Subject: Walking exoskeleton for our stroke clinics

We run a group of rehabilitation clinics. Two therapists now support each stroke patient by hand, and tire before the patient does. We need a lower limb rehabilitation exoskeleton with driven hips and knees, so that one therapist walking behind is enough. We would take 100 a year.

Our patients are 160 to 185 cm tall and weigh up to 85 kg. Hip to knee measures 390 to 460 mm, knee to ankle 370 to 450 mm, and hip width 310 to 380 mm. Staff must set these lengths and the width without tools. Hips should move from 25 degrees back to 110 forward, and knees from straight to 95, at 150 degrees a second, with 91 N m peak at each driven joint. Some knees stand ten degrees short of straight or beyond it, and need a fixed limit there. The machine assists in rising; it need not lift a passive patient.

The joints must give under a spasm, and show the patient's own effort to within 2 N m. A limp foot must not drag its toes. A stop in mid-step must not drop the patient, and the therapist must then be able to seat him. The therapist needs a hold for each hand, good for 400 N.

Mass should not exceed 22 kg. It must pass an 800 mm doorway while worn. Our chargers are 48 V; we expect one hour at an average of 250 W. It is wiped with disinfectant after each patient, and will be assessed to IEC 80601-2-78.

Our own technicians do the repairs and we pay for them, so we want few kinds of spare and quick exchange. We aim at 40,000 euros each. We understand that you machine and assemble in house, and have suppliers for castings, forgings, sheet work, mouldings, printing, extrusions, gears, heat treatment, textiles and electronics.

## Design

**1. What the leg asks of the drives**

For an 85 kg patient I take a thigh of 8.5 kg centred 182 mm below the hip, and a shank with foot of 5.2 kg centred 225 mm below the knee.

- Hip, worst case: a limp, straight leg held level with the thigh at its longest, 490 mm. The limb needs 9.81 × (8.5 × 0.182 + 5.2 × 0.715) = 52 N m. The frame's own leg, estimated at 8.6 kg, adds about 38 N m. That is 90 of the 91 N m, so the controller must bend the knee in swing.
- Knee: the level shank needs 5.2 × 9.81 × 0.225 = 11 N m, and about 9 more for the frame. The rest helps in rising.
- Sideways: in single-leg stance at the widest setting, the pelvic part and the other leg (8.8 and 8.6 kg, estimated) hang 250 and 500 mm from the standing leg. If the wearer steadies nothing, that is 64 N m.

The wearer's 850 N goes through the soles to the floor, not through the frame.

**2. Motors at the joints, springs at the ankles**

Motors on the back with cables to the legs would lighten the swing. But 91 N m on a 50 mm drum radius means 1.8 kN in a cable round a bending hip, and its friction would hide the patient's effort. Each hip and knee therefore has its own drive.

A driven ankle would add at least 0.66 kg of motor, reducer and bearing at each foot. The brief asks only that the toe clears, so two preloaded springs lift it: 2 × 96 N × 13.5 mm = 2.6 N m.

**3. One flat drive, four times**

All four joints use the same drive with the same brake, which serves both the spares and the price.

A motor and gear in line, 150 mm long, would measure 735 mm over the faces at the widest setting. That leaves 32 mm a side in the doorway before any cable. I choose an 85 mm frameless motor behind a flat strain wave reducer of 100:1. The module is 87 mm thick.

- Torque: 0.66 N m × 100 at about 0.71 efficiency gives 47 N m rated. Twice the current gives 94 N m.
- Speed: 178 degrees a second needs 2,970 rpm.
- Bearings: a crossed roller bearing of 90 × 106 × 8 carries the limb. Two 6801 bearings carry the rotor.

**4. Feeling the patient through a spring**

Motor current is the cheap way to read torque. At rated load, however, 19 of 66 N m is lost in the gear, and the loss varies; 2 N m would be guesswork. A torsion disc with four spiral arms therefore sits between reducer and output. At 2,050 N m/rad it twists 91 / 2,050 = 0.044 rad, or 2.5 degrees, at peak. One step of the 17-bit joint encoder is 0.1 N m.

The estimated stress is 910 MPa, so the disc is hardened 42CrMo4.

**5. Limits and stopping**

A 7075 dog on the limb runs in a groove of the output disc. Rubber buffers touch 3 degrees before the metal. At the knee a block screws to one of three positions, in which metal lands 10 degrees beyond straight, 3 beyond, or 10 short. Equal steps of 12 degrees would land it at 15 beyond or 9 short. The block therefore has four threads over three holes in the disc, and slides from one setting to the next.

The stop button has two contacts: one opens the supply switch, the other removes the gate supply. The brakes then hold 1.3 × 100 = 130 N m at each hip and knee; without its own, a hip would give way under the trunk. Holding the sit key releases all four, and the joints yield slowly against their motors to seat the patient.

**6. Lengths and width without play**

A plain clamped tube can slip under load, and a pin alone rattles. Each length slide therefore has both: a 6 mm indexing pin every 10 mm, and a collar closed by a thumb lever.

- The tube is 7075, 28 × 21 mm. At a pin hole, 91 N m gives about 90 MPa before stress concentration.
- At the longest setting 105 mm of tube remains in the guide. Acetal bushes carry it.
- The 22 mm spigots are cross-pinned. The sideways 64 N m gives about 100 MPa there.

For the width, a 24 × 32 mm slider runs on PTFE pads on each side, with an adjustable gib behind it. A star knob enters one of five notches.

**7. Pelvic frame**

The crossbeam needs a slideway open at both ends and closed chambers round it. Milled from solid it would have to be split; an extrusion gives the section in one piece, 74 × 60 mm and 250 long.

The 10 mm 7075 back plate carries belt, battery and boards. If both hips peak together and the belt answers with a pure couple, 182 N m acts across the upper pair of M6 holes: 182,000 / (68 × 10² / 6) = 161 MPa, against a yield near 500. At 6 mm it would be 446. The plate has no window between the belt's screws: one there would leave two strips of 26 mm for the same couple, at 210 MPa.

Two grips hang from the beam. A pull of 400 N about 100 mm below it puts 400 × 100 / 33.5 = 1.2 kN on a screw.

**8. Covers, cuffs and price**

Four separate shell tools would suit thigh, shank, left and right. Instead one PC-ABS V0 moulding serves all 400 shells a year; its cable notches and plunger hole are cut afterwards. The backpack needs two more tools. Most small plastic pieces are printed in nylon and need none.

Cuffs are 4 mm 7075 sheet with ratchet buckles. Their pads hold by hook-and-loop tape and come off for washing.

**9. Supply and cables**

The 48 V, 7 Ah pack holds 336 Wh. A drive takes 220 W / 39 V = 5.6 A from a low pack, so each leg has a 12 A slow fuse and the pack a 25 A one. The four brakes draw 4 × 5 W / 12 V = 1.7 A, so the 12 V supply that releases them gives 2 A.

One 6.5 mm screened cable carries power, CAN and stop loop to the hip driver, and another goes on to the knee. Their free loops are 460 and 385 mm, for full flexion at the widest and longest settings. Foot sensors report by radio, so no cable crosses the ankle.

**Making**

- Milled 7075: chassis, hip brackets, knee adapters, ankle forks, heel brackets.
- Milled or turned 6061, where stress is lower: side arms, grips, guides, collars, motor housings.
- Laser cut: back plate, inner plates, sole plates, gibs.
- Turned, hardened and ground: torsion discs, rotor shafts.
- Moulded: three shell designs, rubber soles, silicone keypad.
- Bought: motors, reducers, bearings, brakes, encoders, battery, connectors, plungers, buckles.

**Assembly and service**

1. Build the motor units: stator, rotor with its bearings, end bell, the reducer's wave generator and fixed ring, brake, encoder.
2. Clamp the output bearing between chassis and inner plate. Add dog, flange, spring disc with the reducer's flexspline, and motor unit, then slide guide and driver.
3. Build the crossbeam with the backpack's plate, boards, front shell and battery, then sliders and arms; hang the hip modules, then the knees by their tubes, then ankles and sandals.
4. Lay the cables, close the module shells, add cuffs and belt, and close the backpack.
5. For repair, a leg unplugs under the backpack and a hip module leaves its bracket on four M6 screws. The backpack's rear shell comes off on four screws, while the leg sockets stay on the back plate.

**Check against the brief**

The model that follows still lacks the second battery, the spring disc's stop and the sealed covering of the soft parts named below; all three must be in before its release.

- Leg lengths: met, 380 to 490 and 355 to 465 mm, without tools.
- Hip width: met, 295 to 395 mm between the hip blocks, without tools.
- Movement: range met. Hip 30 back to 125 forward; knee to 110, where its flexion buffer is already pressed 2 degrees. The fixed extension limit is met: metal lands at ten degrees beyond straight or short of it, and the buffer touches 3 degrees before.
- Speed: met at 48 V, 178 degrees a second. To be tested on a low pack: in proportion, 39 V gives only about 145. The controller therefore ends a walk at 41 V, at 178 × 41 / 48 = 152, for a little less running time.
- Peak torque: not yet shown. The 94 N m against 91 rests on an estimated efficiency, which must be measured. If it is under 0.69, the driver must give more than 11 A; the motor's 2 N m peak allows that. Gear friction helps a brake, so the hip brakes may slip only at 130 / 0.71 = 183 N m. Both together would take the back plate to 161 × 183 / 91 = 324 MPa, still below yield; arms, sliders and crossbeam must still be checked at that torque. Life of spring disc and back plate to be tested.
- Patient of 85 kg: met by calculation for assistance, if the knee bends in swing. With the thigh level and the shank hanging, the limb needs 9.81 × (8.5 × 0.182 + 5.2 × 0.49) = 40 N m and the frame under 38, against 91.
- Give under a spasm: to be tested. The spring yields 2.5 degrees at peak torque; beyond that the controller must let go.
- Effort within 2 N m: resolution 0.1 N m; accuracy to be tested.
- Toe lift: 2.6 N m against an estimated 1.2; to be tested.
- Safe stop: missed. The brakes lock hips and knees while the therapist steadies the trunk, which is to be tested. But releasing them needs some charge in the pack: with an empty or failed one, the patient can't be seated. A small second battery must be able to release all four, with 1.7 A at 12 V; its size, charging and switching over have to be worked out. A slipping brake could also break a spring disc, as told below.
- Handholds, 400 N: met by calculation, 1.2 kN on an M6 screw with a proof load of 11.6 kN in class 8.8. Whether one therapist is then enough must be tried in the clinic.
- Mass, 22 kg: missed, at about 26 kg estimated, before the small second battery. Four full drives and their brakes are the price of power and safety: can the clinics accept that?
- Doorway, 800 mm: met, 609 mm over the modules at the widest setting, and about 700 over the cable loops, which bulge most at the shortest thigh.
- One hour at 250 W, 48 V: met with a new pack. At 41 V, or 3.15 V a cell, a lithium-ion pack has given about nine tenths of its charge: 0.9 × 336 / 250 = 1.2 hours. Once aged below 83% of its capacity, the pack must be replaced.
- 48 V chargers: open. The pack, with 13 cells in series, is full only at 54.6 V; the clinics must tell us at what voltage theirs end.
- Disinfectant: missed on the soft parts. IEC 80601-2-78: to be tested. The drive covers have open vents, so they may be wiped but not sprayed. Pads, straps, insoles and the sandals' side panels are fabric and foam, which wiping doesn't disinfect: they need a sealed covering, still to be specified.
- Repair: few spares, with one drive design and plug-in legs. Quick exchange isn't shown: a module's shell and slide key must also come off to free the tube below, and the time this takes has to be measured.
- Price: not costed; suppliers' quotes and our own machining and assembly must be set against the 40,000 euros before release. The common drive, the common shell and the printed small pieces serve it.

Other weak spots: a brake slipping at 183 N m would raise the disc's stress in proportion, to about 1,800 MPa. It could then break under the patient, so it needs a stop that takes the load just past peak twist, still to be worked out. Resetting the thigh cuff's opening or the knee limit takes a hex key.

design.py (build123d, millimetres) builds the pieces and their assembly, and ends with product, the parts list, where each made piece names the folder of its shop programs. Its other words: bodies: what moves as one, the first standing still; joins: how the copies of a body hold; joints: a tree, each at 0 in the pose drawn; stops: copies that meet at the end of a range; couples: gears, screws, belts and cables; springs: their two ends; order: each copy with the way it comes from, and how far; show: about six seconds of the product at work; stands: false if it is held, hung or bolted down; carries: the load of its use; yearly: how many are made in a year; spec: the ratings, loads, sizes and flows of such a product; drives: what moves each axis; tools: tool points with their payload; balances: it walks, flies, swims or balances; harnesses: wires and cables with their ends, holds and runs, cut to length. Part 1 of 4:

FILE: design.py
"""Lower limb rehabilitation exoskeleton: four series elastic joint modules, sprung ankles, pelvic frame and backpack."""
from collections import defaultdict, namedtuple
from functools import cache
from math import copysign, cos, hypot, radians, sin, sqrt, tan

from build123d import *


# ---- Skeleton and pose. Side 1 is the wearer's right, -1 the left.
HIP_HEIGHT, HALF_WIDTH, WIDTH_TRAVEL = 915, 192.5, 25
THIGH, SHANK = 420, {1: 385, -1: 395}
THIGH_RANGE, SHANK_RANGE, NOTCH = (380, 490), (355, 465), 10
HIP_POSE, KNEE_POSE = {1: 5, -1: -23.5}, {1: 0, -1: -7}
HIP_RANGE, KNEE_FLEXION, ANKLE_RANGE = (-30, 125), 110, (-30, 20)
KNEE_SETTINGS = (-7, 0, 13)  # where the extension buffer touches, three degrees before metal: for a knee that stands bent back, a straight one, a contracture
KNEE_RANGE = {side: (setting, KNEE_FLEXION) for side, setting in KNEE_POSE.items()}
WEARER = {"Thigh": (8.5, 182), "Shank": (5.2, 225)}  # an 85 kg wearer: kg, and their centre below the joint; the shank with its foot
RATIO, RATED_NM, PEAK_NM, JOINT_SPEED = 100, 47, 91, 178

# ---- Joint module. Its origin is on the joint axis, Y runs up the limb, Z outward from the output disc's inner face.
HEAD_R, TAIL, TAIL_HALF, TAIL_CORNER, TANGENT = 64, 280, 35, 6, 3
DISC_T, PLATE_Z, PLATE_T, PLATE_BORE = 10, 10.5, 3, 100
BASE = PLATE_Z + PLATE_T
ROOF, WALL, DRAFT, CORE_DRAFT = 83, 2.5, 1, 0.6
ROOF_BEND_AT, ROOF_BEND_R, ROOF_BEND = 170, 300, 12
FLANK_FALL, FLANK_CROWN, HEAD_CONE = 0.85, 2, ((58, 85), (66, 58))
COVER_R, COVER_T, STRIP_HALF, STRIP_END_HALF, STRIP_FROM, STRIP_TO = 57.5, 1.5, 28.5, 18, 50, 278
BEZEL_R, BEZEL_T, BEZEL_CHAMFER = 45, 2.5, 1.2
VENT_R, VENT_SLOT, VENT_STEP, VENT_COUNT = 38.5, (8, 2), 8, 33
GRILLE_D, GRILLE_PITCH, GRILLE_ROWS, WINDOW_R = 2, 5.5, 9, 43
SHELL_SCREWS = [(sx * x, y) for x, y in ((48.5, -112), (42.5, -175), (30, -266)) for sx in (1, -1)]
SHELL_BOSS_D, SHELL_COVE, SHUT_OFF = 9, WALL / 2, 4  # the notch at the tail leans as the mould's halves shut
GATE_Y, GATE_WELL_D, GATE_Z = -110, 10, ROOF - 0.6  # the gate's stub lies in a well under the keyhole cover
INLET_TOP, INLET_W, INLET_DEPTH, INLET_LIP, INLET_FOOT = 60, 28, 6, 2, 8
LEG_CABLE_D, PENDANT_CABLE_D = 6.5, 3.5
INLETS = {"Hip inlet": (-20, 51, 45, 42), "Thigh outlet": (-207, 49, -45, 46), "Knee inlet": (-76, 49, 45, 46)}  # y, z, the cable's rise, and its splay
SHELL_INLETS = {"Thigh": ("Hip inlet", "Thigh outlet"), "Shank": ("Knee inlet",)}

# Chassis and output
RING_D, RING_TOP, RING_BORE, RING_PCD = 122, 31.5, 100, 114
ROLLER_BORE, ROLLER_D, ROLLER_W = 90, 106, 8  # crossed roller bearing RA9008
ROLLER_TOP, NIP = BASE + ROLLER_W, 0.15  # both seats are short of their rings, so that the screws clamp these
RAIL_IN, RAIL_OUT, RAIL_FROM, RAIL_STEP, RAIL_END, RAIL_LOW, WEB_T = 20, 31, 63, 167, 246, 24, 2.5
FLANGE_D, FLANGE_Z, FLANGE_BORE, FLANGE_FLOOR, OUTPUT_PCD, DISC_POCKET = 95, 7, 58, 8.5, 70, (54, 2.5)
SPRING_T, SPRING_TOP, SPRING_PCD, SPRING_HUB_D = 9, ROLLER_TOP + 5, 81, 36
SPRING_ARMS, SPRING_SLOT, SPRING_STEP, SPRING_RADII = 4, 2.5, 19, (20.3, 22.5, 24.3, 25.6, 26.5, 27.2, 27.9, 28.7, 29.6, 30.5, 31.5, 33, 35.3)  # a slot's radius at each step of angle
SPRING_LOW = SPRING_TOP - SPRING_T
DOWEL_ANGLE, DOWEL_DEPTH, DOWEL_SLOT, DOWEL_SLIP = 45, 3.5, 6, 5.02  # a dowel is pressed into one piece and slips into the other
HIP_STOPS, KNEE_STOP = (HIP_RANGE[0] - 3, HIP_RANGE[1] + 3), KNEE_FLEXION + 1  # where metal meets metal
STOP_SLOT, STOP_FLOOR, STOP_CORNER = 11, 3.5, 2.1
STOP_BLOCK_HALF, STOP_THREADS, STOP_ROW = 19.5, (-13.5, -6.5, 6.5, 13.5), (25, 45, 65)  # angles: at each setting two of the block's threads meet two of the disc's holes
DOG_W, DOG_Z, DOG_HALF, DOG_SCREW, BUFFER_W, BUFFER_T, BUFFER_ARC = 10, 4, 29, 15, 8, 5, (20, 32)  # angles from the limb's tail
READER, READER_Y, READER_Z, READER_SCREW, POLE_RING_BORE, POLE_RING_Z = (20, 10, 5), -53, 23.5, (7, -55), 89, SPRING_TOP - 1
LEAD_SEAL_D, LEAD_SEAL_BORE, LEAD_SEAL_L = 6, 2.2, 5

# Drive
SPLINE_D, SPLINE_BORE, SPLINE_W, SPLINE_PCD, REDUCER_L = 85, 63, 7, 75, 17  # flat strain wave set, size 25
FLEX_BOSS_D, FLEX_BOSS_T, FLEX_PCD, PILOT_D, PLUG_D, FLEX_SCREWS, SPLINE_SCREWS = 40, 3, 30, 20, 16, 9, 12
SPLINE_TOP = SPRING_TOP + REDUCER_L
STATOR_D, STATOR_BORE, STACK_Z, STACK, WINDING = 85, 61, 53, 7, 3.5
HOUSING_D, HOUSING_LOBE_D, HOUSING_FLANGE_D, HOUSING_FLANGE_T, HOUSING_TOP, HOUSING_FLOOR, HUB_D = 91, 8, 121, 5, 64.5, 48.5, 28
BALL_BORE, BALL_D, BALL_W, BALL_LIP, SEAL_D, SEAL_W = 12, 21, 5, 17, 19, 3  # bearing 6801, lip seal 12 x 19 x 3
CARRIER_D, CARRIER_Z, CARRIER_TOP, REAR_BEARING_Z, SHAFT_TOP = 40, 55.2, 58, 58.5, 72
WAVE_BORE, WAVE_Z, WAVE_W, BRAKE_BORE, BRAKE_HUB_Z, FLAT = 10, 37, 6, 8, 66, 1
MAGNET_Z, MAGNET_STEM, PRELOAD_GAP, PRELOAD_FREE = 75.5, (3, 5), 0.7, 0.9
PRESS, BEARING_PRESS, BOND_PLAY, PILOT_PLAY, CLOSE_PLAY = 0.04, 0.01, 0.04, 0.1, 0.01  # on the diameter; all that centres the reducer fits closely
BALL_SEAT, JOURNAL = BALL_D + BOND_PLAY / 2, BALL_BORE + BEARING_PRESS  # front seat G6 and bonded, journals m5
BELL_TOP, BELL_PCD, BELL_DISH_D, BELL_DISH_Z, BELL_VENT_PCD = 68, 92, 56.5, 61.5, 70
BRAKE_D, BRAKE_Z, BRAKE_L, BRAKE_PCD, BRAKE_FOOT = 56, 65.5, 14, 50, 8
ENCODER_SCREW_X, ENCODER_POST, ENCODER_T, ENCODER_BAR, ENCODER_STEM = 34, 12, 1, (78, 16), (16, 42)
ENCODER_TOP = BELL_TOP + ENCODER_POST + ENCODER_T
DRIVER, DRIVER_Y, DRIVER_POST, PCB_T, PCB_EDGE = (62, 88), -110, 18, 1.6, 5
BUS_IN_Y, BUS_OUT_Y, SOCKET_PEG = -22, -35, (3.85, 4.32)  # Micro-Fit 3.0 sockets on the driver

# Length slide
TUBE_D, TUBE_BORE, TUBE_L, TUBE_Z = 28, 21, 236, 32.5
SPIGOT_D, SPIGOT_L, SPIGOT_PLAY, CROSS_PINS = 22, 36, 0.05, (10, 26)
GUIDE_FROM, GUIDE_HALF, GUIDE_BORE, EAR_TOP, GUIDE_SCREW_X, GUIDE_SCREW_Y = 172, 18.5, 32, 41, 25, (178, 237)
EARS = ((172, 185), (230, 260))
BUSH_L, BUSH_BORE, BUSH_FLANGE_D, BUSH_FLANGE_T = 20, 28.2, 34, 1.5
BUSH_PRESS, KEEPER_T = 0.08, 1.5
KEY_Y, KEY, KEY_PLATE, KEY_SCREW_X, KEYWAY_DEPTH = 207, (16, 6), (38, 20, 2), 15.5, 1.8
KNOB_Y, KNOB_D, KNOB_FROM, KNOB_TO, INDEX_D, INDEX_TIP, INDEX_STROKE = 250, 24, 57, 73, 6, 10.5, 5
COLLAR_D, COLLAR_END, COLLAR_GAP, COLLAR_FLANGE_T, COLLAR_SCREW = 38, 300, 1.5, 6, (16, 15)
LUG_X, LUG_R, COLLAR_LUG_T, CAP_LUG_T, LEVER_L, LEVER_THROW = 26, 7, 6, 9, 24, (-20, 80)
LEVER_H = 38  # its handle passes over the shank shell at full flexion
LUG_Y = COLLAR_END - LUG_R
SHELF, SHELF_GAP, SHELF_COVE = 79, 2.8, 4  # the underside slopes to clear the shell at full flexion
NECK_W = 36  # the knee adapter's neck and shelf are wider than the tube, and carry the sideways moment of single-leg stance

# Ankle; origin on its axis, axes as in the module
FORK_TOP, FORK_END, FORK_HALF, FORK_SHOULDER, FORK_FACET = 54, 22, 21, (19, 32), 36
FORK_T, TONGUE_T, TONGUE_LOW, TONGUE_LAND = 36, 22, -14, 17.5
TONGUE_R, ANKLE_PIN_D, PIN_HEAD_D, PIN_HEAD_T = 9, 10, 15, 2
ANKLE_BUSH_D, ANKLE_BUSH_L, ANKLE_BUSH_FLANGE = 12, 8, (18, 1)  # flanged bush ISO 3547, 10 x 12 x 9
FORK_SLOT = TONGUE_T + 2 * ANKLE_BUSH_FLANGE[1] + 0.2
ANKLE_SPRING_X, ANKLE_SPRING_Z, ANKLE_SPRING_D, ANKLE_SPRING_WIRE, ANKLE_SPRING_SEATS = 13.5, (TUBE_Z - 5.5, TUBE_Z + 5.5), 8.5, 1.6, (-2.1, 47.9)
ANKLE_SPRING_FREE, ANKLE_SPRING_COILS = 60.2, 21  # two preloaded springs behind the pin lift the sandal and a limp foot
ANKLE_SPRING_LEAN, ANKLE_SPRING_BORE, ANKLE_SPRING_POCKET = 5, 9.5, 2.5  # their bores lean forward with the fork's taper
HEEL_HALF, HEEL_T, HEEL_FOOT_Z, HEEL_FOOT_T, HEEL_FILLET, HEEL_COVE = 24, 8, 6, 8, 6, 3
HEEL_SCREWS = [(x, z) for x in (-15, 15) for z in (10.5, 22.5)]
FOOT_INSET = 40

# Right sandal; origin at ankle height on its centre line, X forward, Y to the left, Z up
SOLE_PLAN = [(-103, 0), (-93, 29), (-63, 45), (-10, 45), (45, 47), (105, 56), (156, 53), (188, 33), (198, 4), (187, -28), (152, -50), (100, -57), (45, -49), (-10, -45), (-63, -45), (-93, -29)]
SOLE_ROWS = [(-107, -74, 168, 0.92), (-101, -88, 182, 0.96), (-93, -97, 191, 0.985), (-82, -101, 196, 0.995), (-64, -103, 198, 1)]  # z, heel, toe, width factor
SOLE_RIM = [(-130, -71), (-95, -72), (-60, -73), (-20, -68), (30, -73), (80, -79), (150, -79), (190, -78), (220, -77)]
SOLE_ARCH = ((0, -107.5), (50, -104), (110, -107.5))
SOLE_PLATE_Z, SOLE_PLATE_T, INSOLE_T, WEBBING_T = -90, 6, 5, 2
BED_HEEL, BED_TOE, BED_WAIST, BED_BALL, BED_HALF, BED_BALL_HALF = -90, 170, 52, (80, 138), 38, 45
SOLE_RIDGE, SOLE_RIDGE_W = ((-66, -90), (-18, -74), (30, -88)), 3
SOLE_CELL, SOLE_CELLS = (20, 22), [(-68, 0), (150, 0), *[(x, y) for x in (-48, -24, 0, 101, 125) for y in (-21, 21)]]
SENSOR_X, SENSOR_D, SENSOR_T, SENSOR_TAB, LEAD_BUSH = (-54, 122), 56, 0.4, (22, 0.8), (6, 3.2, 5)
SENSOR_LEAD_X = (SENSOR_X[0] + SENSOR_TAB[0], SENSOR_X[1] - SENSOR_TAB[0])
FOOT_BOARD, FOOT_BOARD_X, FOOT_WELL_Z, HATCH, HATCH_R, HATCH_FLOOR, HATCH_SCREW_Y = (66, 30), 50, -99, (72, 50), 4, 2, 20.5
PANEL = [(-52, -90), (-52, -46), (-44, -29), (-15, -33), (12, -27), (44, -60), (50, -90), (27, -90), (27, -84), (-27, -84), (-27, -90)]

# Straps, shells and pads are U bands: outer span, outer radius, thickness, and each leg's end as (across, length) points.
# With a tail, the crown runs on straight in place of the second leg.
Band = namedtuple("Band", "span radius t leg other tail", defaults=(None, 0))
square = lambda width, length: ((-width / 2, length), (width / 2, length))
HEEL_STRAP, HEEL_STRAP_AT = Band(80, 36, WEBBING_T, square(22, 68)), (-95, -11, 149)  # crown x, z, and the way it points
INSTEP_STRAP, INSTEP_STRAP_AT = Band(80, 28, WEBBING_T, ((-21, 64), (21, 90))), (77, -13, 36)
STRAP_TAB, STRAP_TAB_AT = (22, 36, WEBBING_T), 40
TOE_STRAP, TOE_STRAP_AT = Band(90, 26, WEBBING_T, ((-14, 39), (38, 52), (36, 42), (14, 27))), (131, -47, 76)
Cuff = namedtuple("Cuff", "x y depth width radius screws plies latch")
CUFFS = {"Thigh": Cuff(-20, -146, 144, 140, 54, (-30, -10), 2, -1), "Shank": Cuff(-4, -90, 136, 124, 48, (-10, 10), 1, 1)}
CUFF_SETTINGS = (0, 20, 40, 60)  # the thigh cuff opens by these, to 204: it is drawn at its smallest
CUFF_H, CUFF_PAD_T, CUFF_SHELL_H, CUFF_STRAP_H, CUFF_T, CUFF_STRAP_T, CUFF_Z = 92, 10, 76, 50, 4, 3, -2
CUFF_SCREWS = [(x, y) for x in (-25.5, 25.5) for y in (-108, -128)]
CUFF_BRACKET, CUFF_WINDOW = (-36, 36, -162, -100), (-17, 17, -131, -106)
CUFF_SHELL_SCREW, BUCKLE, BUCKLE_BASE, BUCKLE_RIVETS, LADDER_W, ANCHOR_T = 9, (28, 54, 14), 2, (7, 19), 20, 7

# ---- Pelvic frame and backpack; origin midway between the hips, X forward, Y to the left, Z up
ARM_Z, ARM_H, ARM_T, ARM_REAR, BLOCK_HALF, BLOCK_T, BLOCK_Z = 105, 40, 25, -204, 30, 30, 82
ARM_FACE, ARM_BEVEL, ARM_SEAM = DISC_T - 1.5, 1.5, 4  # the hip block stands proud of the arm
ARM_WEB = 15  # takes the leg's side loads in torsion
BRACKET_SCREWS, BRACKET_DOWELS = [(x, z) for x in (-20, 20) for z in (-12, 2)], [(-7, -5), (7, -5)]
SLIDER_X, SLIDER, SLIDER_L, SLIDER_SOCKET, SOCKET_PLAY = -185, (24, 32, 3), 160, 14, 0.3
SLIDER_BORE, STOP_GROOVE, WIDTH_NOTCHES, GLIDE, GLIDE_Y = (18, 132), (5.4, 3), 5, (24, 24, 0.5), (70, 112)
BEAM_SKIN, BEAM_FLOOR = 2.5, 5
BEAM_ROOF = 8  # over the front chamber: it holds the wall that the back plate pries on
BEAM_SLOT, STEM_PLAY = 22.4, 0.2  # the back plate stands between the slot's round ends, which also pass the grips' screws
GIB, GIB_PLAY, GIB_GAP, GIB_DIMPLE, GIB_SCREW_Z = (66, 32, 4), 0.04, 1, 1, 10
BEAM_REAR, BEAM_FRONT, BEAM_LOW, BEAM_TOP, BEAM_HALF, BEAM_WALL, SLIDER_PLAY = -214, -140, 75, 135, 125, 4, 0.3
LOCK_Y, LOCK_DOG, STAR_D, STAR_FROM, STAR_TO = 95, (6, 3), 31, -233, -248
GRIP_Y, GRIP_T, GRIP_ROUND, GRIP_SCREW_X = 42, 26, 6, (-162.5, -196)  # inboard of the thigh cuffs
GRIP = [(-204, 75), (-204, 69), (-181, 69), (-167, 55), (-180, 10), (-188, -58), (-165, -58), (-158, 4), (-144, 54), (-144, 75)]
BACK_X, BACK_T, BACK_HALF, BACK_STEM, BACK_Z = -156, 10, 108, 40, (82, 182, 368)
BACK_WINDOWS = [(-86, -8, 285, 356), (8, 86, 285, 356), (44, 80, 200, 272), (-78, -44, 200, 272)]  # none between the belt's screws, where the hips' torque passes
STEM_SCREWS = [(y, z) for y in (-26, 26) for z in (93, 116)]
PACK_FRONT, PACK_REAR, PACK_Z, PACK_H, PACK_HALF, PACK_CORNER = -133, -268, 271, 232, 130, 46
PACK_DOME, PACK_EDGES, PACK_WALL, PACK_SEAM = (420, 1100), (12, 36), 3, -153
PACK_LAP, PACK_PILLAR, GLAND_TONGUE, GLAND_SEAT, GLAND_SCREW, LEG_SOCKET = 3, 60, (37, 83), 3.5, (8, 187), (15, 14)
LIP_PLAY = 0.6  # a side, between the front shell's lip and the rear shell's rim
PACK_SCREWS = [(y, PACK_Z + z) for y in (-122.5, 122.5) for z in (-56, 56)]
GLAND_AT, GLAND_TILT, LEG_PLUG_L, LEAD_AT = (-219, 57, 159), 14, 45, (-146, -78, 155)
STOP_BUTTON_X, STOP_BUTTON_D, PANEL_HOLE = -186, 32, 16
SWITCH_AT, JACK_AT, JACK_D = (-200, 271), (-200, 232), 12
BATTERY, BATTERY_Z, TRAY_WALL, TRAY_SCREWS, TRAY_TIES = (58, 172, 70), 327, 2.5, (97, 20), (25,)
BATTERY_PAD, BATTERY_PAD_Z, TRAY_DEPTH = (150, 8, 3), 29, BATTERY[0] + 2  # the pads are squeezed by a third
POWER_BOARD, POWER_BOARD_AT, MAIN_BOARD, MAIN_BOARD_AT, PACK_POST = (104, 84), (42, 232), (70, 60), (-56, 220), 6
BELT_Z, BELT_H, BELT_STRAP_H, BELT_DEPTH, BELT_HALF, BELT_R, BELT_PAD_T = 241, 96, 60, 178, 148, 80, 8
BELT_PLATE, BELT_SPACER_D, BELT_SCREWS = (100, 60, 5), 7, [(y, BELT_Z + z) for y in (-32, 32) for z in (-18, 18)]
BELT_BUCKLE, BACK_PAD = (64, 70, 15), (100, BELT_H, 5)
PENDANT, PENDANT_AT, PENDANT_WALL, PENDANT_FACET = (55, 110, 20), (-53, 250), 2, (22, 6)
PENDANT_BOARD, PENDANT_BOARD_Y, PENDANT_BOARD_Z, PENDANT_CABLE_Z, SWITCH_H = (44, 56), -14, 6, 9.4, 5  # switch PTS647, 5 mm high
CLIP_W, CLIP_T, CLIP_BARB, CLIP_PINCH = 20, 3, 1.5, 0.3
PENDANT_KEYS = [(0, -5, 13, 10), (-12, -33, 4, 4), (12, -33, 4, 4)]  # x, y, half axes
PENDANT_SCREWS, KEYPAD_LEGS = [(x, y) for x in (-22, 22) for y in (-49, 20)], [(x, y) for x in (-16, 16) for y in (-19, 4)]

# ---- Standard parts
PITCH = {2.5: 0.45, 3: 0.5, 4: 0.7, 5: 0.8, 6: 1, 8: 1.25}
CLEARANCE = {2.5: 2.9, 3: 3.4, 4: 4.5, 5: 5.5, 6: 6.6, 8: 9}  # ISO 273, medium
CAP_HEAD = {2.5: 4.5, 3: 5.5, 4: 7, 5: 8.5, 6: 10, 8: 13}  # ISO 4762
HEX_KEY = {2.5: 2, 3: 2.5, 4: 3, 5: 4, 6: 5, 8: 6}
INSERT_D = {3: 4, 4: 5}  # heat-set inserts
SUNK_HEAD = 2.24  # ISO 10642, in diameters
LEAD_IN, DOWEL_D, DOWEL_SEAT, DRILL_POINT, SEAT_POINT, STANDOFF_THREAD, WASHER_T = 0.5, 5, 4.97, 140, 118, 5.5, 1.2
UP, DOWN, CUT = (0, 0, 1), (0, 0, -1), Mode.SUBTRACT


# ---- Features
def polar(r, angle):
    return r * cos(radians(angle)), r * sin(radians(angle))


def circle_of(pcd, count, z, first=0):
    return [(*polar(pcd / 2, first + 360 * k / count), z) for k in range(count)]


def level(points, z):
    return [(x, y, z) for x, y in points]


def corners(size, at=(0, 0), edge=PCB_EDGE):
    return [(at[0] + sx * (size[0] / 2 - edge), at[1] + sy * (size[1] / 2 - edge)) for sx in (-1, 1) for sy in (-1, 1)]


def rod(d, z0, z1, at=((0, 0),), mode=Mode.ADD, on=Plane.XY):
    """Round bosses or holes between two heights over a plane."""
    with BuildSketch(on.offset(z0)) as s:
        with Locations(*[p[:2] for p in at]):
            Circle(d / 2)
    extrude(s.sketch, z1 - z0, dir=on.z_dir, mode=mode)


def pins(d, z0, z1, at, mode=Mode.ADD, on=Plane.XY, draft=CORE_DRAFT):
    """Rods that narrow from z0 by a mould's draft."""
    end = d / 2 - abs(z1 - z0) * tan(radians(draft))
    pin = Solid.revolve(Face(Wire.make_polygon([(0, 0, z0), (d / 2, 0, z0), (end, 0, z1), (0, 0, z1)])), 360, Axis.Z)
    add([on.location * Pos(*p) * pin for p in at], mode=mode)


def wall_bosses(d, z0, z1, at, on=Plane.XY):
    """Takes from a core the room of screw bosses, each joined fully to the nearer side wall."""
    for x, y in at:
        sections = []
        for z in (z0, z1):
            with BuildSketch(on.offset(z)) as s:
                with Locations((x + copysign(d / 2, x), y)):
                    SlotCenterToCenter(d, d + 2 * abs(z - z0) * tan(radians(CORE_DRAFT)))
            sections.append(s.sketch)
        loft(sections, ruled=True, mode=CUT)


def notch(width, depth, r, on, length, mode=Mode.ADD, draft=DRAFT):
    """Rises from the plane's X axis with draft, and ends in round corners."""
    with BuildSketch(on) as s:
        Trapezoid(width, depth, 90 - draft, align=(Align.CENTER, Align.MIN))
        fillet(s.vertices().group_by(Axis.Y)[-1], r)
    extrude(s.sketch, length, dir=on.z_dir, mode=mode)


def pad(size, z0, z1, at=((0, 0),), r=0, mode=Mode.ADD, on=Plane.XY):
    """Rectangular pads or pockets between two heights over a plane."""
    with BuildSketch(on.offset(z0)) as s:
        with Locations(*at):
            RectangleRounded(*size[:2], r) if r else Rectangle(*size[:2])
    extrude(s.sketch, z1 - z0, dir=on.z_dir, mode=mode)


def span(x0, x1, y0, y1, z0, z1, r=0, mode=Mode.ADD, on=Plane.XY):
    pad((abs(x1 - x0), abs(y1 - y0)), z0, z1, [((x0 + x1) / 2, (y0 + y1) / 2)], r, mode, on)


def prism(points, z0, z1, mode=Mode.ADD, on=Plane.XY):
    with BuildSketch(on.offset(z0)) as s:
        Polygon(*points, align=None)
    extrude(s.sketch, z1 - z0, dir=on.z_dir, mode=mode)


def turned(profile, mode=Mode.ADD):
    """A (radius, z) outline revolved about Z."""
    with BuildSketch(Plane.XZ) as s:
        Polygon(*profile, align=None)
    revolve(s.sketch, Axis.Z, mode=mode)


def arc_band(width, start, end, z0, z1, r=STOP_CORNER, mode=Mode.ADD):
    """A length of the ring of screws round the joint, between two angles from the limb's tail."""
    with BuildSketch(Plane.XY.offset(z0)) as s:
        with BuildLine():
            inner, outer = [CenterArc((0, 0), (RING_PCD + way * width) / 2, start - 90, end - start) for way in (-1, 1)]
            for at in (0, 1):
                Line(inner @ at, outer @ at)
        make_face()
        if r:
            fillet(s.vertices(), r)
    extrude(s.sketch, z1 - z0, dir=UP, mode=mode)


# kind: drill, flat (flat floor), seat (a spring stands in its cone), ream, bore, tap, sunk or cbore (the last three by thread size); more: counterbore depth or fine pitch
Holes = namedtuple("Holes", "kind d points way depth blind more", defaults=(False, 0))


def pilot(h):
    """Diameter and full depth of the drilled hole."""
    if h.kind == "tap":
        pitch = h.more or PITCH[h.d]
        return h.d - pitch, h.depth + 2 * pitch * h.blind
    if h.kind == "ream":
        return round(h.d - 0.2, 1), h.depth + 0.6 * h.blind
    return (CLEARANCE[h.d] if h.kind in ("sunk", "cbore") else h.d), h.depth


def drilled(table):
    for h in table:
        d, depth = pilot(h)
        r, head = d / 2, SUNK_HEAD * h.d / 2
        if h.kind == "sunk":
            wall = [(head, 0), (r, head - r), (r, depth)]
        elif h.kind == "cbore":
            wall = [(CAP_HEAD[h.d] / 2 + 0.5, 0), (CAP_HEAD[h.d] / 2 + 0.5, h.more), (r, h.more), (r, depth)]
        else:
            wall = [(h.d / 2, 0), (h.d / 2, h.depth)] + [(r, h.depth), (r, depth)] * (depth > h.depth)
        point = r / tan(radians((SEAT_POINT if h.kind == "seat" else DRILL_POINT) / 2)) * (h.blind and h.kind != "flat")
        tool = Solid.revolve(Face(Wire.make_polygon([(x, 0, z) for x, z in [(0, 0), *wall, (0, depth + point)]])), 360, Axis.Z)
        add([Plane(p, z_dir=h.way).location * tool for p in h.points], mode=CUT)


def rim_at(part, z, *diameters):
    return [e for e in part.edges().filter_by(GeomType.CIRCLE) if abs(e.arc_center.Z - z) < 1e-4 and any(abs(2 * e.radius - d) < 1e-4 for d in diameters)]


def creases(part, above):
    """The edges over a height at which two faces meet at an angle."""
    beside = defaultdict(list)
    for face in part.faces():
        for edge in face.edges():
            beside[edge].append(face.normal_at(edge @ 0.5))
    return [edge for edge, normals in beside.items() if (edge @ 0.5).Z > above and normals[0].get_angle(normals[-1]) > 5]


def handed(side, about=Plane.YZ):
    if side < 0:
        mirror(about=about, mode=Mode.REPLACE)


# ---- Module skin
@cache
def teardrop(inset=0):
    x, y = polar(HEAD_R, -TANGENT)
    with BuildSketch() as s:
        with BuildLine():
            ThreePointArc((x, y), (0, HEAD_R), (-x, y))
            for sx in (1, -1):
                TangentArc((sx * x, y), (sx * TAIL_HALF, -TAIL), tangent=(sx * y, -x))
            Line((-TAIL_HALF, -TAIL), (TAIL_HALF, -TAIL))
        make_face()
        fillet(s.vertices().group_by(Axis.Y)[0], TAIL_CORNER)
        if inset:
            offset(amount=-inset)
    return s.sketch


@cache
def drafted_teardrop(inset):
    return Solid.extrude_taper((Plane.XY.offset(BASE) * teardrop(inset)).face(), (0, 0, ROOF), DRAFT)


def half_width(y):
    """The teardrop's half width below the axis."""
    (x0, y0), (nx, ny) = polar(HEAD_R, -TANGENT), polar(1, -TANGENT)
    dx, dy = x0 - TAIL_HALF, y0 + TAIL
    r = (dx * dx + dy * dy) / (2 * (dx * nx + dy * ny))
    return x0 - r * nx + sqrt(r * r - (y - y0 + r * ny) ** 2)


def strip_half(down):
    return STRIP_HALF + (STRIP_END_HALF - STRIP_HALF) * (down - STRIP_FROM) / (STRIP_TO - STRIP_FROM)


def on_roof(run, lift=0):
    """(y, z) at a distance along the roof from the axis: level, a gentle bend, then a slope to the tail."""
    angle = min(max(run - ROOF_BEND_AT, 0) / ROOF_BEND_R, radians(ROOF_BEND))
    rest, r = run - ROOF_BEND_AT - angle * ROOF_BEND_R, ROOF_BEND_R + lift
    return -ROOF_BEND_AT - r * sin(angle) - rest * cos(angle), ROOF - ROOF_BEND_R + r * cos(angle) - rest * sin(angle)


def roof_layer(low, high, end):
    """Side view of the layer between two heights over the roof."""
    bend = [ROOF_BEND_AT + k * ROOF_BEND_R * radians(ROOF_BEND) / 2 for k in range(3)]
    with BuildSketch(Plane.YZ) as s:
        with BuildLine():
            for lift in (low, high):
                ThreePointArc(*[on_roof(run, lift) for run in bend])
            for near, far in ((bend[0], -2 * HEAD_R), (bend[2], end)):
                Polyline(on_roof(near, low), on_roof(far, low), on_roof(far, high), on_roof(near, high))
        make_face()
    return s.sketch


@cache
def module_body(inset):
    with BuildPart() as p:
        for run in range(0, TAIL + 21, 50):
            y, top = on_roof(run)
            flat, wide = strip_half(run) + 1, half_width(y)
            fall = FLANK_FALL * (wide - flat)
            edge, crown, foot = (flat - 2, top + 1), ((flat + wide) / 2, top - fall / 2 + FLANK_CROWN), (wide + 3, top - fall - 3.5)
            edge, crown, foot = [(x, z - 1.35 * inset) for x, z in (edge, crown, foot)]
            with BuildSketch(Plane.XZ.offset(-y)):
                with BuildLine():
                    for sx in (1, -1):
                        ThreePointArc(*[(sx * x, z) for x, z in (edge, crown, foot)])
                    Polyline(edge, (0, top + 10), (-edge[0], edge[1]))
                    Polyline(foot, (foot[0], 5), (-foot[0], 5), (-foot[0], foot[1]))
                make_face()
        loft()
        turned([(0, HEAD_CONE[0][1]), *[(r - inset, z) for r, z in HEAD_CONE], (HEAD_R + 8, 0), (0, 0)])
        add(drafted_teardrop(inset), mode=Mode.INTERSECT)
        extrude(roof_layer(-ROOF, -inset, TAIL + 40), 2 * HEAD_R, both=True, mode=Mode.INTERSECT)
    return p.part


def inlet_axis(name, side):
    """Where a cable crosses the shell's rear wall, and the way it leaves."""
    y, z, rise, splay = INLETS[name]
    back, out = polar(cos(radians(rise)), splay)
    return Vector(-side * (half_width(y) - INLET_DEPTH / 2), y, z), Vector(-side * back, sin(radians(rise)), out)


rear_wall = lambda y, side=1: Plane((-side * RAIL_OUT, y, BASE), (0, -side, 0), (-side, 0, 0))
plunger_hole = lambda side: (Holes("drill", 15, [(side * (half_width(-KNOB_Y) + 2), -KNOB_Y, TUBE_Z)], (-side, 0, 0), 7),)


@cache
def tail_notch():
    """The slide guide passes here. Flanks and outer end lean, so that the core stands in the cavity as a wedge."""
    high = TUBE_Z + GUIDE_HALF + 0.5 - BASE
    lean = high * tan(radians(SHUT_OFF))
    with BuildPart() as p:
        notch(2 * (RAIL_IN + 0.6 + lean), high, 1, Plane((0, 5 - TAIL, BASE), (1, 0, 0), (0, -1, 0)), 10, draft=SHUT_OFF)
        split(bisect_by=Plane((0, -TAIL - lean - 1, BASE), z_dir=(0, *polar(1, -SHUT_OFF))))
    return p.part


@cache
def shell_outside():
    with BuildPart() as p:
        add(module_body(0))
        pins(GATE_WELL_D, GATE_Z, ROOF + 1, [(0, GATE_Y)], CUT, draft=-70)
    return p.part


@cache
def shell_hollow():
    """The inside of a shell, rounded in all its corners, with its windows and the notch at its tail, less the screw bosses."""
    with BuildPart() as p:
        add(module_body(WALL))
        wall_bosses(SHELL_BOSS_D, BASE, ROOF, SHELL_SCREWS)
        fillet(creases(p.part, BASE + 1), SHELL_COVE)
        for x, y in SHELL_SCREWS:
            pins(INSERT_D[4], BASE, max(v.Z for v, _ in module_body(WALL).find_intersection_points(Axis((x, y, 0), UP))) - 2, [(x, y)])
        pins(GATE_WELL_D + WALL, GATE_Z - WALL, ROOF, [(0, GATE_Y)], CUT, draft=-70)  # keeps the wall whole under the gate
        rod(2 * WINDOW_R, ROOF - 5, ROOF + 1)  # air passes to the grille
        span(-25, 25, -60, 0, ROOF - 5, ROOF + 1, 10)
        add(tail_notch())
    return p.part


@cache
def shell_moulding():
    """All four shells come from one mould."""
    with BuildPart() as p:
        add(shell_outside())
        add(shell_hollow(), mode=CUT)
    return p.part


def make_module_shell(limb, side, holes=None):
    with BuildPart() as p:
        add(shell_moulding())
        for name in SHELL_INLETS[limb]:
            notch(INLET_W + 0.4, INLET_TOP + 0.2 - BASE, 5, rear_wall(INLETS[name][0], side), HEAD_R, CUT)
        drilled(plunger_hole(side) if holes is None else holes)
    return p.part


def make_cable_inlet(name, side):
    """Strain relief, potted on its cable. It fills a notch of the shell, its lip behind the wall and its foot against the chassis"""
    y = INLETS[name][0]
    at, way = inlet_axis(name, 1)
    with BuildPart() as p:
        for width, inset in ((INLET_W + 2 * INLET_LIP, WALL + 0.2), (INLET_W, 0)):
            notch(width, INLET_TOP - BASE, 5, rear_wall(y), HEAD_R)
            add(module_body(inset), mode=Mode.INTERSECT)
        prism([(0, y + INLET_W), (0, y - INLET_W), *[(INLET_DEPTH - half_width(v), v) for v in (y - INLET_W, y + INLET_W)]], BASE + INLET_FOOT, ROOF, CUT)
        extrude(chassis_outline(0.5), RING_TOP + 10, dir=UP, mode=CUT)
        rod(LEG_CABLE_D, -INLET_W, INLET_W, mode=CUT, on=Plane(at, z_dir=way))
        handed(side)
    return p.part


@cache
def keyhole():
    """The cover in the flat: disc, strip, ring of vent slots and grille."""
    dots = [polar(ring * GRILLE_PITCH, 180 * k / (3 * ring)) for ring in range(1, 5) for k in range(3 * ring + 1)]
    dots += [(sx * x, x * x / 90 - (row + 1.4) * GRILLE_PITCH) for row in range(1, GRILLE_ROWS + 1) for x in (3.5, 8, 12.5, 17, 21.5) for sx in (1, -1)]
    with BuildSketch() as s:
        Circle(COVER_R)
        Polygon((-strip_half(0), 0), (-STRIP_END_HALF, -STRIP_TO - 2), (STRIP_END_HALF, -STRIP_TO - 2), (strip_half(0), 0), align=None)
        with PolarLocations(VENT_R, VENT_COUNT, 90 - VENT_STEP * (VENT_COUNT - 1) / 2, VENT_STEP * VENT_COUNT):
            SlotOverall(*VENT_SLOT, mode=CUT)
        with Locations((0, 0), *dots):
            Circle(GRILLE_D / 2, mode=CUT)
    return s.sketch


def make_keyhole_cover():
    with BuildPart() as p:
        extrude(roof_layer(0, COVER_T, STRIP_TO + 2), HEAD_R, both=True)
        extrude(keyhole(), 2 * ROOF, dir=UP, mode=Mode.INTERSECT)
    return p.part


def make_bezel():
    with BuildPart() as p:
        with BuildSketch() as s:
            Circle(COVER_R)
            Circle(BEZEL_R, mode=CUT)
            Rectangle(2 * STRIP_HALF, 2 * COVER_R, align=(Align.CENTER, Align.MAX), mode=CUT)
            fillet(s.vertices().filter_by(lambda v: v.Y < -STRIP_HALF), 1.5)
        extrude(amount=BEZEL_T)
        chamfer(p.edges().group_by(Axis.Z)[-1], BEZEL_CHAMFER)
    return p.part


GUIDE_SCREWS = [(sx * GUIDE_SCREW_X, -y) for y in GUIDE_SCREW_Y for sx in (1, -1)]
on_ring = lambda *angles: [polar(RING_PCD / 2, angle - 90) for angle in angles]
RING_SCREWS, RAIL_SCREWS, DOG_DOWEL = on_ring(*range(-DOG_SCREW, 360 - DOG_SCREW, 2 * DOG_SCREW)), [(x, -75) for x in (-25.5, 25.5)], on_ring(0)
DOG_SCREWS = RING_SCREWS[:2]
INNER_PLATE_HOLES = (
    Holes("sunk", 4, level(RING_SCREWS + RAIL_SCREWS + SHELL_SCREWS, PLATE_Z), UP, PLATE_T), Holes("ream", DOWEL_D + 0.05, level(DOG_DOWEL, PLATE_Z), UP, PLATE_T),
    Holes("drill", CLEARANCE[5], level(GUIDE_SCREWS + CUFF_SCREWS, PLATE_Z), UP, PLATE_T))


def make_inner_plate(holes=INNER_PLATE_HOLES):
    """Closes the module and clamps the output bearing's outer ring."""
    with BuildPart() as p:
        extrude(Plane.XY.offset(PLATE_Z) * teardrop(), PLATE_T, dir=UP)
        rod(PLATE_BORE, PLATE_Z, BASE, mode=CUT)
        drilled(holes)
    return p.part


# ---- Output discs
OUTPUT_DOWELS = circle_of(SPRING_PCD, 2, FLANGE_Z, DOWEL_ANGLE)
OUTPUT_HOLES = (Holes("sunk", 6, circle_of(OUTPUT_PCD, 4, 0), UP, FLANGE_Z), Holes("ream", DOWEL_SLIP, OUTPUT_DOWELS[:1], DOWN, DOWEL_DEPTH, True))
HIP_BRACKET_HOLES = OUTPUT_HOLES + (
    Holes("tap", 6, [(x, BLOCK_Z, z) for x, z in BRACKET_SCREWS], (0, -1, 0), 12, True),
    Holes("ream", DOWEL_SLIP, [(x, BLOCK_Z, z) for x, z in BRACKET_DOWELS], (0, -1, 0), 8.5, True))


def output_face(start, end):
    """Pilot recess for the output flange, and the groove in which the stop dog runs."""
    rod(FLANGE_D, FLANGE_Z, DISC_T, mode=CUT)
    rod(*DISC_POCKET, FLANGE_Z, mode=CUT)
    arc_band(STOP_SLOT, start, end, STOP_FLOOR, DISC_T, mode=CUT)


def dowel_slot():
    """The flange's first dowel slips into a reamed hole, its second into this radial slot: both carry torque, and their distance is free."""
    with BuildSketch(Plane.XY.offset(FLANGE_Z)) as s:
        with Locations(OUTPUT_DOWELS[1][:2]):
            SlotOverall(DOWEL_SLOT, DOWEL_SLIP, rotation=DOWEL_ANGLE)
    extrude(s.sketch, -DOWEL_DEPTH, mode=CUT)


DOG_HOLES = (Holes("sunk", 4, level(DOG_SCREWS, DOG_Z), UP, PLATE_Z - DOG_Z), Holes("ream", DOWEL_D + 0.02, level(DOG_DOWEL, DOG_Z), UP, PLATE_Z - DOG_Z))


def make_stop_dog(holes=DOG_HOLES):
    """The hard stop. A buffer lies behind the tongue at each end, and gives three degrees before the tongue lands."""
    with BuildPart() as p:
        arc_band(DOG_W, -DOG_HALF, DOG_HALF, DOG_Z, PLATE_Z - BUFFER_T)
        arc_band(DOG_W, -BUFFER_ARC[0], BUFFER_ARC[0], PLATE_Z - BUFFER_T, PLATE_Z, 0)
        drilled(holes)
    return p.part


def make_stop_buffer():
    with BuildPart() as p:
        arc_band(BUFFER_W, *BUFFER_ARC, PLATE_Z - BUFFER_T, PLATE_Z, 1.5)
    return p.part


STOP_BLOCK_HOLES = (Holes("tap", 4, level(on_ring(*STOP_THREADS), STOP_FLOOR), UP, DISC_T - STOP_FLOOR),)
block_angle = lambda setting: BUFFER_ARC[1] + STOP_BLOCK_HALF - setting
stop_holes = lambda side, row=STOP_ROW: level(on_ring(*[side * angle for angle in row]), 0)


def make_stop_block(holes=STOP_BLOCK_HOLES):
    """Ends the knee's groove in extension. It is screwed to the pair of holes that suits the patient."""
    with BuildPart() as p:
        arc_band(STOP_SLOT - 0.2, -STOP_BLOCK_HALF, STOP_BLOCK_HALF, STOP_FLOOR, DISC_T)
        drilled(holes)
    return p.part


def make_hip_bracket(side, holes=HIP_BRACKET_HOLES):
    with BuildPart() as p:
        with BuildSketch() as s:
            Circle(HEAD_R)
            Rectangle(2 * BLOCK_HALF, BLOCK_Z, align=(Align.CENTER, Align.MIN))
            fillet(s.vertices().filter_by(lambda v: 0 < v.Y < HEAD_R), 10)
        extrude(amount=DISC_T)
        span(-BLOCK_HALF, BLOCK_HALF, HEAD_R + 1, BLOCK_Z, DISC_T - BLOCK_T, 0)
        output_face(HIP_STOPS[0] - DOG_HALF, HIP_STOPS[1] + DOG_HALF)
        chamfer(rim_at(p, DISC_T, FLANGE_D), LEAD_IN)
        handed(side)
        dowel_slot()
        drilled(holes)
    return p.part


def spigot(part, y):
    """Enters the sliding tube."""
    rod(SPIGOT_D - SPIGOT_PLAY, -y - SPIGOT_L, -y, [(0, TUBE_Z)], on=Plane.XZ)
    chamfer(part.edges().group_by(Axis.Y)[-1], LEAD_IN)


cross_pins = lambda y: Holes("ream", DOWEL_SLIP, [(0, y + up, TUBE_Z + SPIGOT_D / 2) for up in CROSS_PINS], DOWN, SPIGOT_D)


def knee_adapter_holes(side):
    return OUTPUT_HOLES + (cross_pins(SHELF), Holes("sunk", 4, stop_holes(side), UP, STOP_FLOOR))


def make_knee_adapter(side, holes=None):
    flank = Plane.YZ.rotated((0, 0, 90 + TANGENT - KNEE_STOP))
    nose = TUBE_Z + (TUBE_D - NECK_W) / 2  # the shelf's round end is flush with the tube
    with BuildPart() as p:
        with BuildSketch() as s:
            Circle(HEAD_R)
            Rectangle(NECK_W, SHELF, align=(Align.CENTER, Align.MIN))
            fillet(s.vertices().filter_by(lambda v: 0 < v.Y < HEAD_R), 10)
        extrude(amount=DISC_T)
        span(-NECK_W / 2, NECK_W / 2, RING_PCD / 2, SHELF, DISC_T, nose)
        rod(NECK_W, -SHELF, -RING_PCD / 2, [(0, nose)], on=Plane.XZ)
        with BuildSketch(flank) as s:
            with Locations((0, DISC_T)):
                Rectangle(HEAD_R + SHELF_GAP, ROOF, align=Align.MIN)
            fillet(s.vertices(), SHELF_COVE)
        extrude(amount=HEAD_R, both=True, mode=CUT)
        spigot(p, SHELF)
        output_face(-KNEE_STOP - DOG_HALF, block_angle(KNEE_SETTINGS[0]) + STOP_BLOCK_HALF + 0.5)
        chamfer(rim_at(p, DISC_T, FLANGE_D), LEAD_IN)
        handed(side)
        dowel_slot()
        drilled(knee_adapter_holes(side) if holes is None else holes)
    return p.part


# ---- Length slide
STROKE = THIGH_RANGE[1] - THIGH_RANGE[0]
TUBE_HOME = THIGH_RANGE[0] - SHELF  # from the joint above to the tube's lower end, at the shortest setting
TUBE_HOLES = (
    Holes("ream", INDEX_D + 0.1, [(TUBE_D / 2, 0, TUBE_HOME - KNOB_Y + k) for k in range(0, STROKE + 1, NOTCH)], (-1, 0, 0), TUBE_D),
    Holes("ream", DOWEL_SEAT, [(0, -TUBE_D / 2, z) for z in CROSS_PINS], (0, 1, 0), TUBE_D))
TUBE = [(SPIGOT_D / 2 + LEAD_IN, 0), (TUBE_D / 2, 0), (TUBE_D / 2, TUBE_L - 1), (TUBE_D / 2 - 1, TUBE_L), (TUBE_BORE / 2, TUBE_L),
        (TUBE_BORE / 2, SPIGOT_L + 2), (SPIGOT_D / 2, SPIGOT_L + 1), (SPIGOT_D / 2, LEAD_IN)]


def make_sliding_tube(holes=TUBE_HOLES):
    with BuildPart() as p:
        turned(TUBE)
        with BuildSketch(Plane.XZ.offset(TUBE_D / 2 - KEYWAY_DEPTH)):
            with Locations((0, TUBE_HOME - KEY_Y + STROKE / 2)):
                SlotOverall(STROKE + KEY[0] + 0.1, KEY[1] + 0.1, rotation=90)
        extrude(amount=KEYWAY_DEPTH + 1, mode=CUT)
        drilled(holes)
    return p.part


def clamp_half(way, lug_t, start):
    """Half a collar with its two lugs, outside (1) or inside (-1) the tube."""
    face = TUBE_Z + way * COLLAR_GAP / 2
    rod(COLLAR_D, start, COLLAR_END, [(0, TUBE_Z)], on=Plane.XZ)
    with BuildSketch(Plane.XZ.offset(COLLAR_END)) as s:
        with Locations((0, TUBE_Z)):
            Circle(COLLAR_D / 2)
            Rectangle(2 * LUG_X, 2 * lug_t + COLLAR_GAP)
        fillet(s.vertices().filter_by(lambda v: abs(v.X) < COLLAR_D / 2), 3.1)
    extrude(s.sketch, -2 * LUG_R)
    with BuildSketch(Plane.XY.offset(face)) as s:
        with Locations((0, -LUG_Y)):
            SlotCenterToCenter(2 * LUG_X, 2 * LUG_R)
    extrude(s.sketch, way * lug_t)
    span(-HEAD_R, HEAD_R, -COLLAR_END, -TAIL, face, face - way * COLLAR_D, mode=CUT)
    rod(TUBE_D + CLOSE_PLAY, TAIL, COLLAR_END, [(0, TUBE_Z)], CUT, Plane.XZ)


COLLAR_FACE, CAP_FACE = TUBE_Z + COLLAR_GAP / 2 + COLLAR_LUG_T, TUBE_Z - COLLAR_GAP / 2 - CAP_LUG_T
collar_screws = lambda down: [(sx * COLLAR_SCREW[0], -down, TUBE_Z + COLLAR_SCREW[1]) for sx in (1, -1)]
LUGS = [(LUG_X, -LUG_Y), (-LUG_X, -LUG_Y)]
COLLAR_HOLES = (Holes("drill", CLEARANCE[5], level(LUGS, COLLAR_FACE - COLLAR_LUG_T), UP, COLLAR_LUG_T), Holes("drill", CLEARANCE[3], collar_screws(TAIL), (0, -1, 0), COLLAR_FLANGE_T),
                Holes("drill", 3, [(0, -LUG_Y, TUBE_Z + TUBE_D / 2 - 0.5)], UP, (COLLAR_D - TUBE_D) / 2 + 0.5))
CAP_HOLES = (Holes("tap", 5, level(LUGS, CAP_FACE + CAP_LUG_T), DOWN, CAP_LUG_T),)


def make_collar(holes=COLLAR_HOLES):
    with BuildPart() as p:
        span(-RAIL_IN, RAIL_IN, -TAIL - COLLAR_FLANGE_T, -TAIL, TUBE_Z, TUBE_Z + RAIL_IN)
        clamp_half(1, COLLAR_LUG_T, TAIL)
        drilled(holes)
    return p.part


def make_collar_cap(holes=CAP_HOLES):
    with BuildPart() as p:
        clamp_half(-1, CAP_LUG_T, TAIL + 1)
        drilled(holes)
    return p.part


def make_plunger_body():
    with BuildPart() as p:
        turned([(4.3, 19), (6, 19), (6, RAIL_OUT), (7, RAIL_OUT), (7, KNOB_FROM - 1), (6, KNOB_FROM), (3.05, KNOB_FROM), (3.05, 22 + INDEX_STROKE), (4.3, 22 + INDEX_STROKE)])
        pad((4, 14), KNOB_FROM - 9, KNOB_FROM, [(-8, 0), (8, 0)], mode=CUT)  # spanner flats
    return p.part


def make_plunger_knob():
    r = INDEX_D / 2
    with BuildPart() as p:
        turned([(0, INDEX_TIP), (r - LEAD_IN, INDEX_TIP), (r, INDEX_TIP + LEAD_IN), (r, 20), (4.2, 20), (4.2, 22), (r, 22), (r, KNOB_FROM), (7.5, KNOB_FROM),
                (KNOB_D / 2, KNOB_FROM + 5), (KNOB_D / 2, KNOB_TO), (0, KNOB_TO)])
        fillet(rim_at(p, KNOB_TO, KNOB_D) + rim_at(p, KNOB_FROM + 5, KNOB_D), 4)
    return p.part


def make_clamp_lever():
    """Its handle lifts and is turned on the hub, so that it points down when the collar is shut."""
    with BuildPart() as p:
        rod(5, -16, 0)
        rod(10, 0, LEVER_H)
        span(-4, 4, -LEVER_L, 0, LEVER_H - 5, LEVER_H, 2)
        span(-5, 5, -LEVER_L, 9 - LEVER_L, LEVER_H - 5, LEVER_H + 2, 2)
    return p.part


# ---- Ankle
FORK_FACE = TUBE_Z + FORK_T / 2
LAND_DROP = (FORK_HALF - TONGUE_LAND) * tan(radians(ANKLE_RANGE[1]))  # the tongue's bevel lands flat on the front stop
FORK_STOPS = [round(polar(FORK_HALF, -ANKLE_RANGE[0])[1] - polar(LAND_DROP, ANKLE_RANGE[0])[0], 1), round(polar(TONGUE_LAND, ANKLE_RANGE[1])[1], 1)]  # the slot's roof, behind and in front
SPRING_BORE_WAY, SPRING_BORE_MOUTH = [polar(length, 90 - ANKLE_SPRING_LEAN) for length in (1, TONGUE_R)]
SPRING_BORE_DEPTH = round(ANKLE_SPRING_SEATS[1] - TONGUE_R - (ANKLE_SPRING_BORE - ANKLE_SPRING_D) / 2 / tan(radians(SEAT_POINT / 2)), 1)  # the drill's cone centres the spring
FORK_HOLES = (
    cross_pins(FORK_TOP), Holes("ream", ANKLE_PIN_D, [(0, 0, FORK_FACE)], DOWN, FORK_T),
    Holes("seat", ANKLE_SPRING_BORE, [(SPRING_BORE_MOUTH[0] - ANKLE_SPRING_X, SPRING_BORE_MOUTH[1], z) for z in ANKLE_SPRING_Z], (*SPRING_BORE_WAY, 0), SPRING_BORE_DEPTH, True))

def make_ankle_fork(holes=FORK_HOLES):
    half = [(FORK_HALF, -FORK_END), (FORK_HALF, 0), FORK_SHOULDER, (TUBE_D / 2, FORK_TOP)]
    with BuildPart() as p:
        with BuildSketch(Plane.XY.offset(FORK_FACE - FORK_T)) as s:
            Polygon(*half, *[(-x, y) for x, y in half[::-1]], align=None)
            fillet(s.vertices().filter_by(lambda v: v.Y < FORK_TOP - 1), 6)
        extrude(amount=FORK_T)
        for way in (1, -1):
            prism([(y, TUBE_Z + way * t / 2) for y, t in ((FORK_FACET, FORK_T), (FORK_TOP, FORK_T), (FORK_TOP, TUBE_D))], -FORK_HALF, FORK_HALF, CUT, Plane.YZ)
        span(-HEAD_R, HEAD_R, -FORK_END, FORK_STOPS[1], TUBE_Z - FORK_SLOT / 2, TUBE_Z + FORK_SLOT / 2, mode=CUT)
        span(-HEAD_R, 13, TUBE_Z - FORK_SLOT / 2, TUBE_Z + FORK_SLOT / 2, -FORK_STOPS[0], 0, 5.2, CUT, Plane.XZ)
        for z in (FORK_FACE - PIN_HEAD_T, FORK_FACE - FORK_T):
            rod(PIN_HEAD_D + 1, z, z + PIN_HEAD_T, mode=CUT)
        spigot(p, FORK_TOP)
        drilled(holes)
    return p.part


HEEL_LOW, HEEL_FACE, TONGUE_FACE = SOLE_PLATE_Z + SOLE_PLATE_T, TUBE_Z + HEEL_T / 2, TUBE_Z + TONGUE_T / 2
HEEL_BRACKET_HOLES = (
    Holes("ream", ANKLE_BUSH_D, [(0, 0, TONGUE_FACE - TONGUE_T)], UP, TONGUE_T),
    Holes("flat", ANKLE_SPRING_D + 0.5, [(sx * ANKLE_SPRING_X, 4, z) for sx in (1, -1) for z in ANKLE_SPRING_Z], (0, -1, 0), 4 + ANKLE_SPRING_POCKET, True),
    Holes("tap", 5, [(x, HEEL_LOW, z) for x, z in HEEL_SCREWS], (0, 1, 0), HEEL_FOOT_T))


def make_heel_bracket(holes=HEEL_BRACKET_HOLES):
    instep, inner = HEEL_LOW + HEEL_FOOT_T, HEEL_FACE - HEEL_T
    half = [(HEEL_HALF, HEEL_LOW), (HEEL_HALF, instep), (FORK_HALF, -FORK_END), (FORK_HALF, -LAND_DROP), (TONGUE_LAND, 0)]
    with BuildPart() as p:
        with BuildSketch() as s:
            Polygon(*half, *[(-x, y) for x, y in half[::-1]], align=None)
            Circle(TONGUE_R)
            fillet(s.vertices().filter_by(lambda v: abs(abs(v.X) - TONGUE_R) < 0.01), 8.5)
        extrude(amount=TONGUE_FACE)
        for y0, y1, z0, z1 in ((instep, TONGUE_LOW, -FORK_T, inner), (2 * HEEL_LOW, TONGUE_LOW, HEEL_FACE, 2 * FORK_T)):
            span(y0, y1, z0, z1, -HEEL_HALF, HEEL_HALF, HEEL_COVE, CUT, Plane.YZ)
        span(-HEEL_HALF, HEEL_HALF, TONGUE_LOW, FORK_TOP, 0, TONGUE_FACE - TONGUE_T, mode=CUT)
        split(bisect_by=Plane.XY.offset(HEEL_FOOT_Z))
        drilled(holes)
    return p.part


# ---- Bands
def u_band(band):
    """The crown lies on Z = 0, the legs rise at both ends of X."""
    half, r, width = band.span / 2, band.radius, -2 * band.leg[0][0]
    with BuildSketch(Plane.XZ) as s:
        with Locations((0, 2 * r)):
            RectangleRounded(band.span, 4 * r, r)
            RectangleRounded(band.span - 2 * band.t, 4 * r - 2 * band.t, r - band.t, mode=CUT)
        with Locations((0, 3 * r)):
            Rectangle(2 * band.span, 4 * r, mode=CUT)
    extrude(s.sketch, width / 2, both=True)
    for x, leg in ((half - band.t, band.leg), (-half, band.other or band.leg)):
        prism([(-width / 2, r), *leg, (width / 2, r)], x, x + band.t, on=Plane.YZ)
    if band.tail:
        split(bisect_by=Plane.YZ)
        span(-band.tail, 0, -width / 2, width / 2, 0, band.t)


def make_band(band, holes=()):
    with BuildPart() as p:
        u_band(band)
        drilled(holes)
    return p.part


band_screws = lambda c: [(x - c.x, sy * CUFF_SHELL_SCREW) for x in c.screws for sy in (1, -1)]


def cuff_bands(limb):
    """Shell and wing with their holes, strap and pad. On the thigh the shell is the rear half only: the wing is screwed to its row of holes."""
    c = CUFFS[limb]
    outer, r, crown = c.depth + 2 * CUFF_T, c.radius + CUFF_T, c.depth / 2 - c.radius

    def sheet(plies, ends, settings, tail):
        rise = c.width / 2 + plies * CUFF_T
        holes = [Holes("drill", CLEARANCE[5], level(sorted({(x - out, y) for x, y in band_screws(c) for out in settings}), 0), UP, CUFF_T)]
        holes += [Holes("drill", 4.2, [(sx * outer / 2, sy * BUCKLE_RIVETS[1], rise - BUCKLE_RIVETS[0]) for sy in (1, -1)], (-sx, 0, 0), CUFF_T) for sx in ends]
        return Band(outer, r, CUFF_T, square(CUFF_SHELL_H, rise + 2), tail=tail), holes

    return {"shell": sheet(2, (1,), CUFF_SETTINGS, crown + CUFF_SETTINGS[-1]) if c.plies > 1 else sheet(1, (1, -1), (0,), 0), "wing": sheet(1, (1,), (0,), crown),
            "strap": (Band(outer, r, CUFF_STRAP_T, square(CUFF_STRAP_H, c.width / 2)), ()), "pad": (Band(c.depth, c.radius, CUFF_PAD_T, square(CUFF_H, c.width / 2 - 0.5)), ())}


def make_cuff_piece(limb, which):
    return make_band(*cuff_bands(limb)[which])


CUFF_BRACKET_HOLES = (
    Holes("cbore", 5, level(CUFF_SCREWS, CUFF_Z), UP, PLATE_Z - CUFF_Z, more=6),
    Holes("tap", 5, [(sx * x, CUFFS["Thigh"].y + sy * CUFF_SHELL_SCREW, CUFF_Z) for x in CUFFS["Thigh"].screws for sx in (1, -1) for sy in (1, -1)], UP, PLATE_Z - CUFF_Z))


def make_cuff_bracket(holes=CUFF_BRACKET_HOLES):
    """Carries the cuff below its own screws on a thigh, and above them on a shank."""
    with BuildPart() as p:
        span(*CUFF_BRACKET, CUFF_Z, PLATE_Z, 6)
        span(*CUFF_WINDOW, CUFF_Z, PLATE_Z, 7, CUT)
        drilled(holes)
    return p.part


def buckle_base():
    pad(BUCKLE, 0, BUCKLE_BASE, r=3)
    rod(4.2, 0, BUCKLE_BASE, [(-BUCKLE_RIVETS[0], sy * BUCKLE_RIVETS[1]) for sy in (1, -1)], CUT)


def make_cuff_buckle():
    """Ratchet buckle, riveted to the shell: its lever draws in the toothed tongue of the strap, and its tab lets go."""
    w, h, t = BUCKLE
    with BuildPart() as p:
        buckle_base()
        pad((w, 3), BUCKLE_BASE, t - 4, [(0, sy * (LADDER_W / 2 + 2.5)) for sy in (1, -1)])
        pad((w, LADDER_W), BUCKLE_BASE, 4)
        pad((1.5, LADDER_W - 4), 4, 5, [(x, 0) for x in range(-12, 13, 3)])
        prism([(1, 6), (8, 6), (w / 2, t - 2), (w / 2, t), (w / 2 - 3, t), (1, 9)], -LADDER_W / 2 - 1, LADDER_W / 2 + 1, on=Plane.XZ)
        pad((5, h - 14), t - 3, t, [(w / 2 - 2.5, 0)], 2)
        pad((10, LADDER_W + 2), 7, t - 3, [(6 - w / 2, 0)])
    return p.part
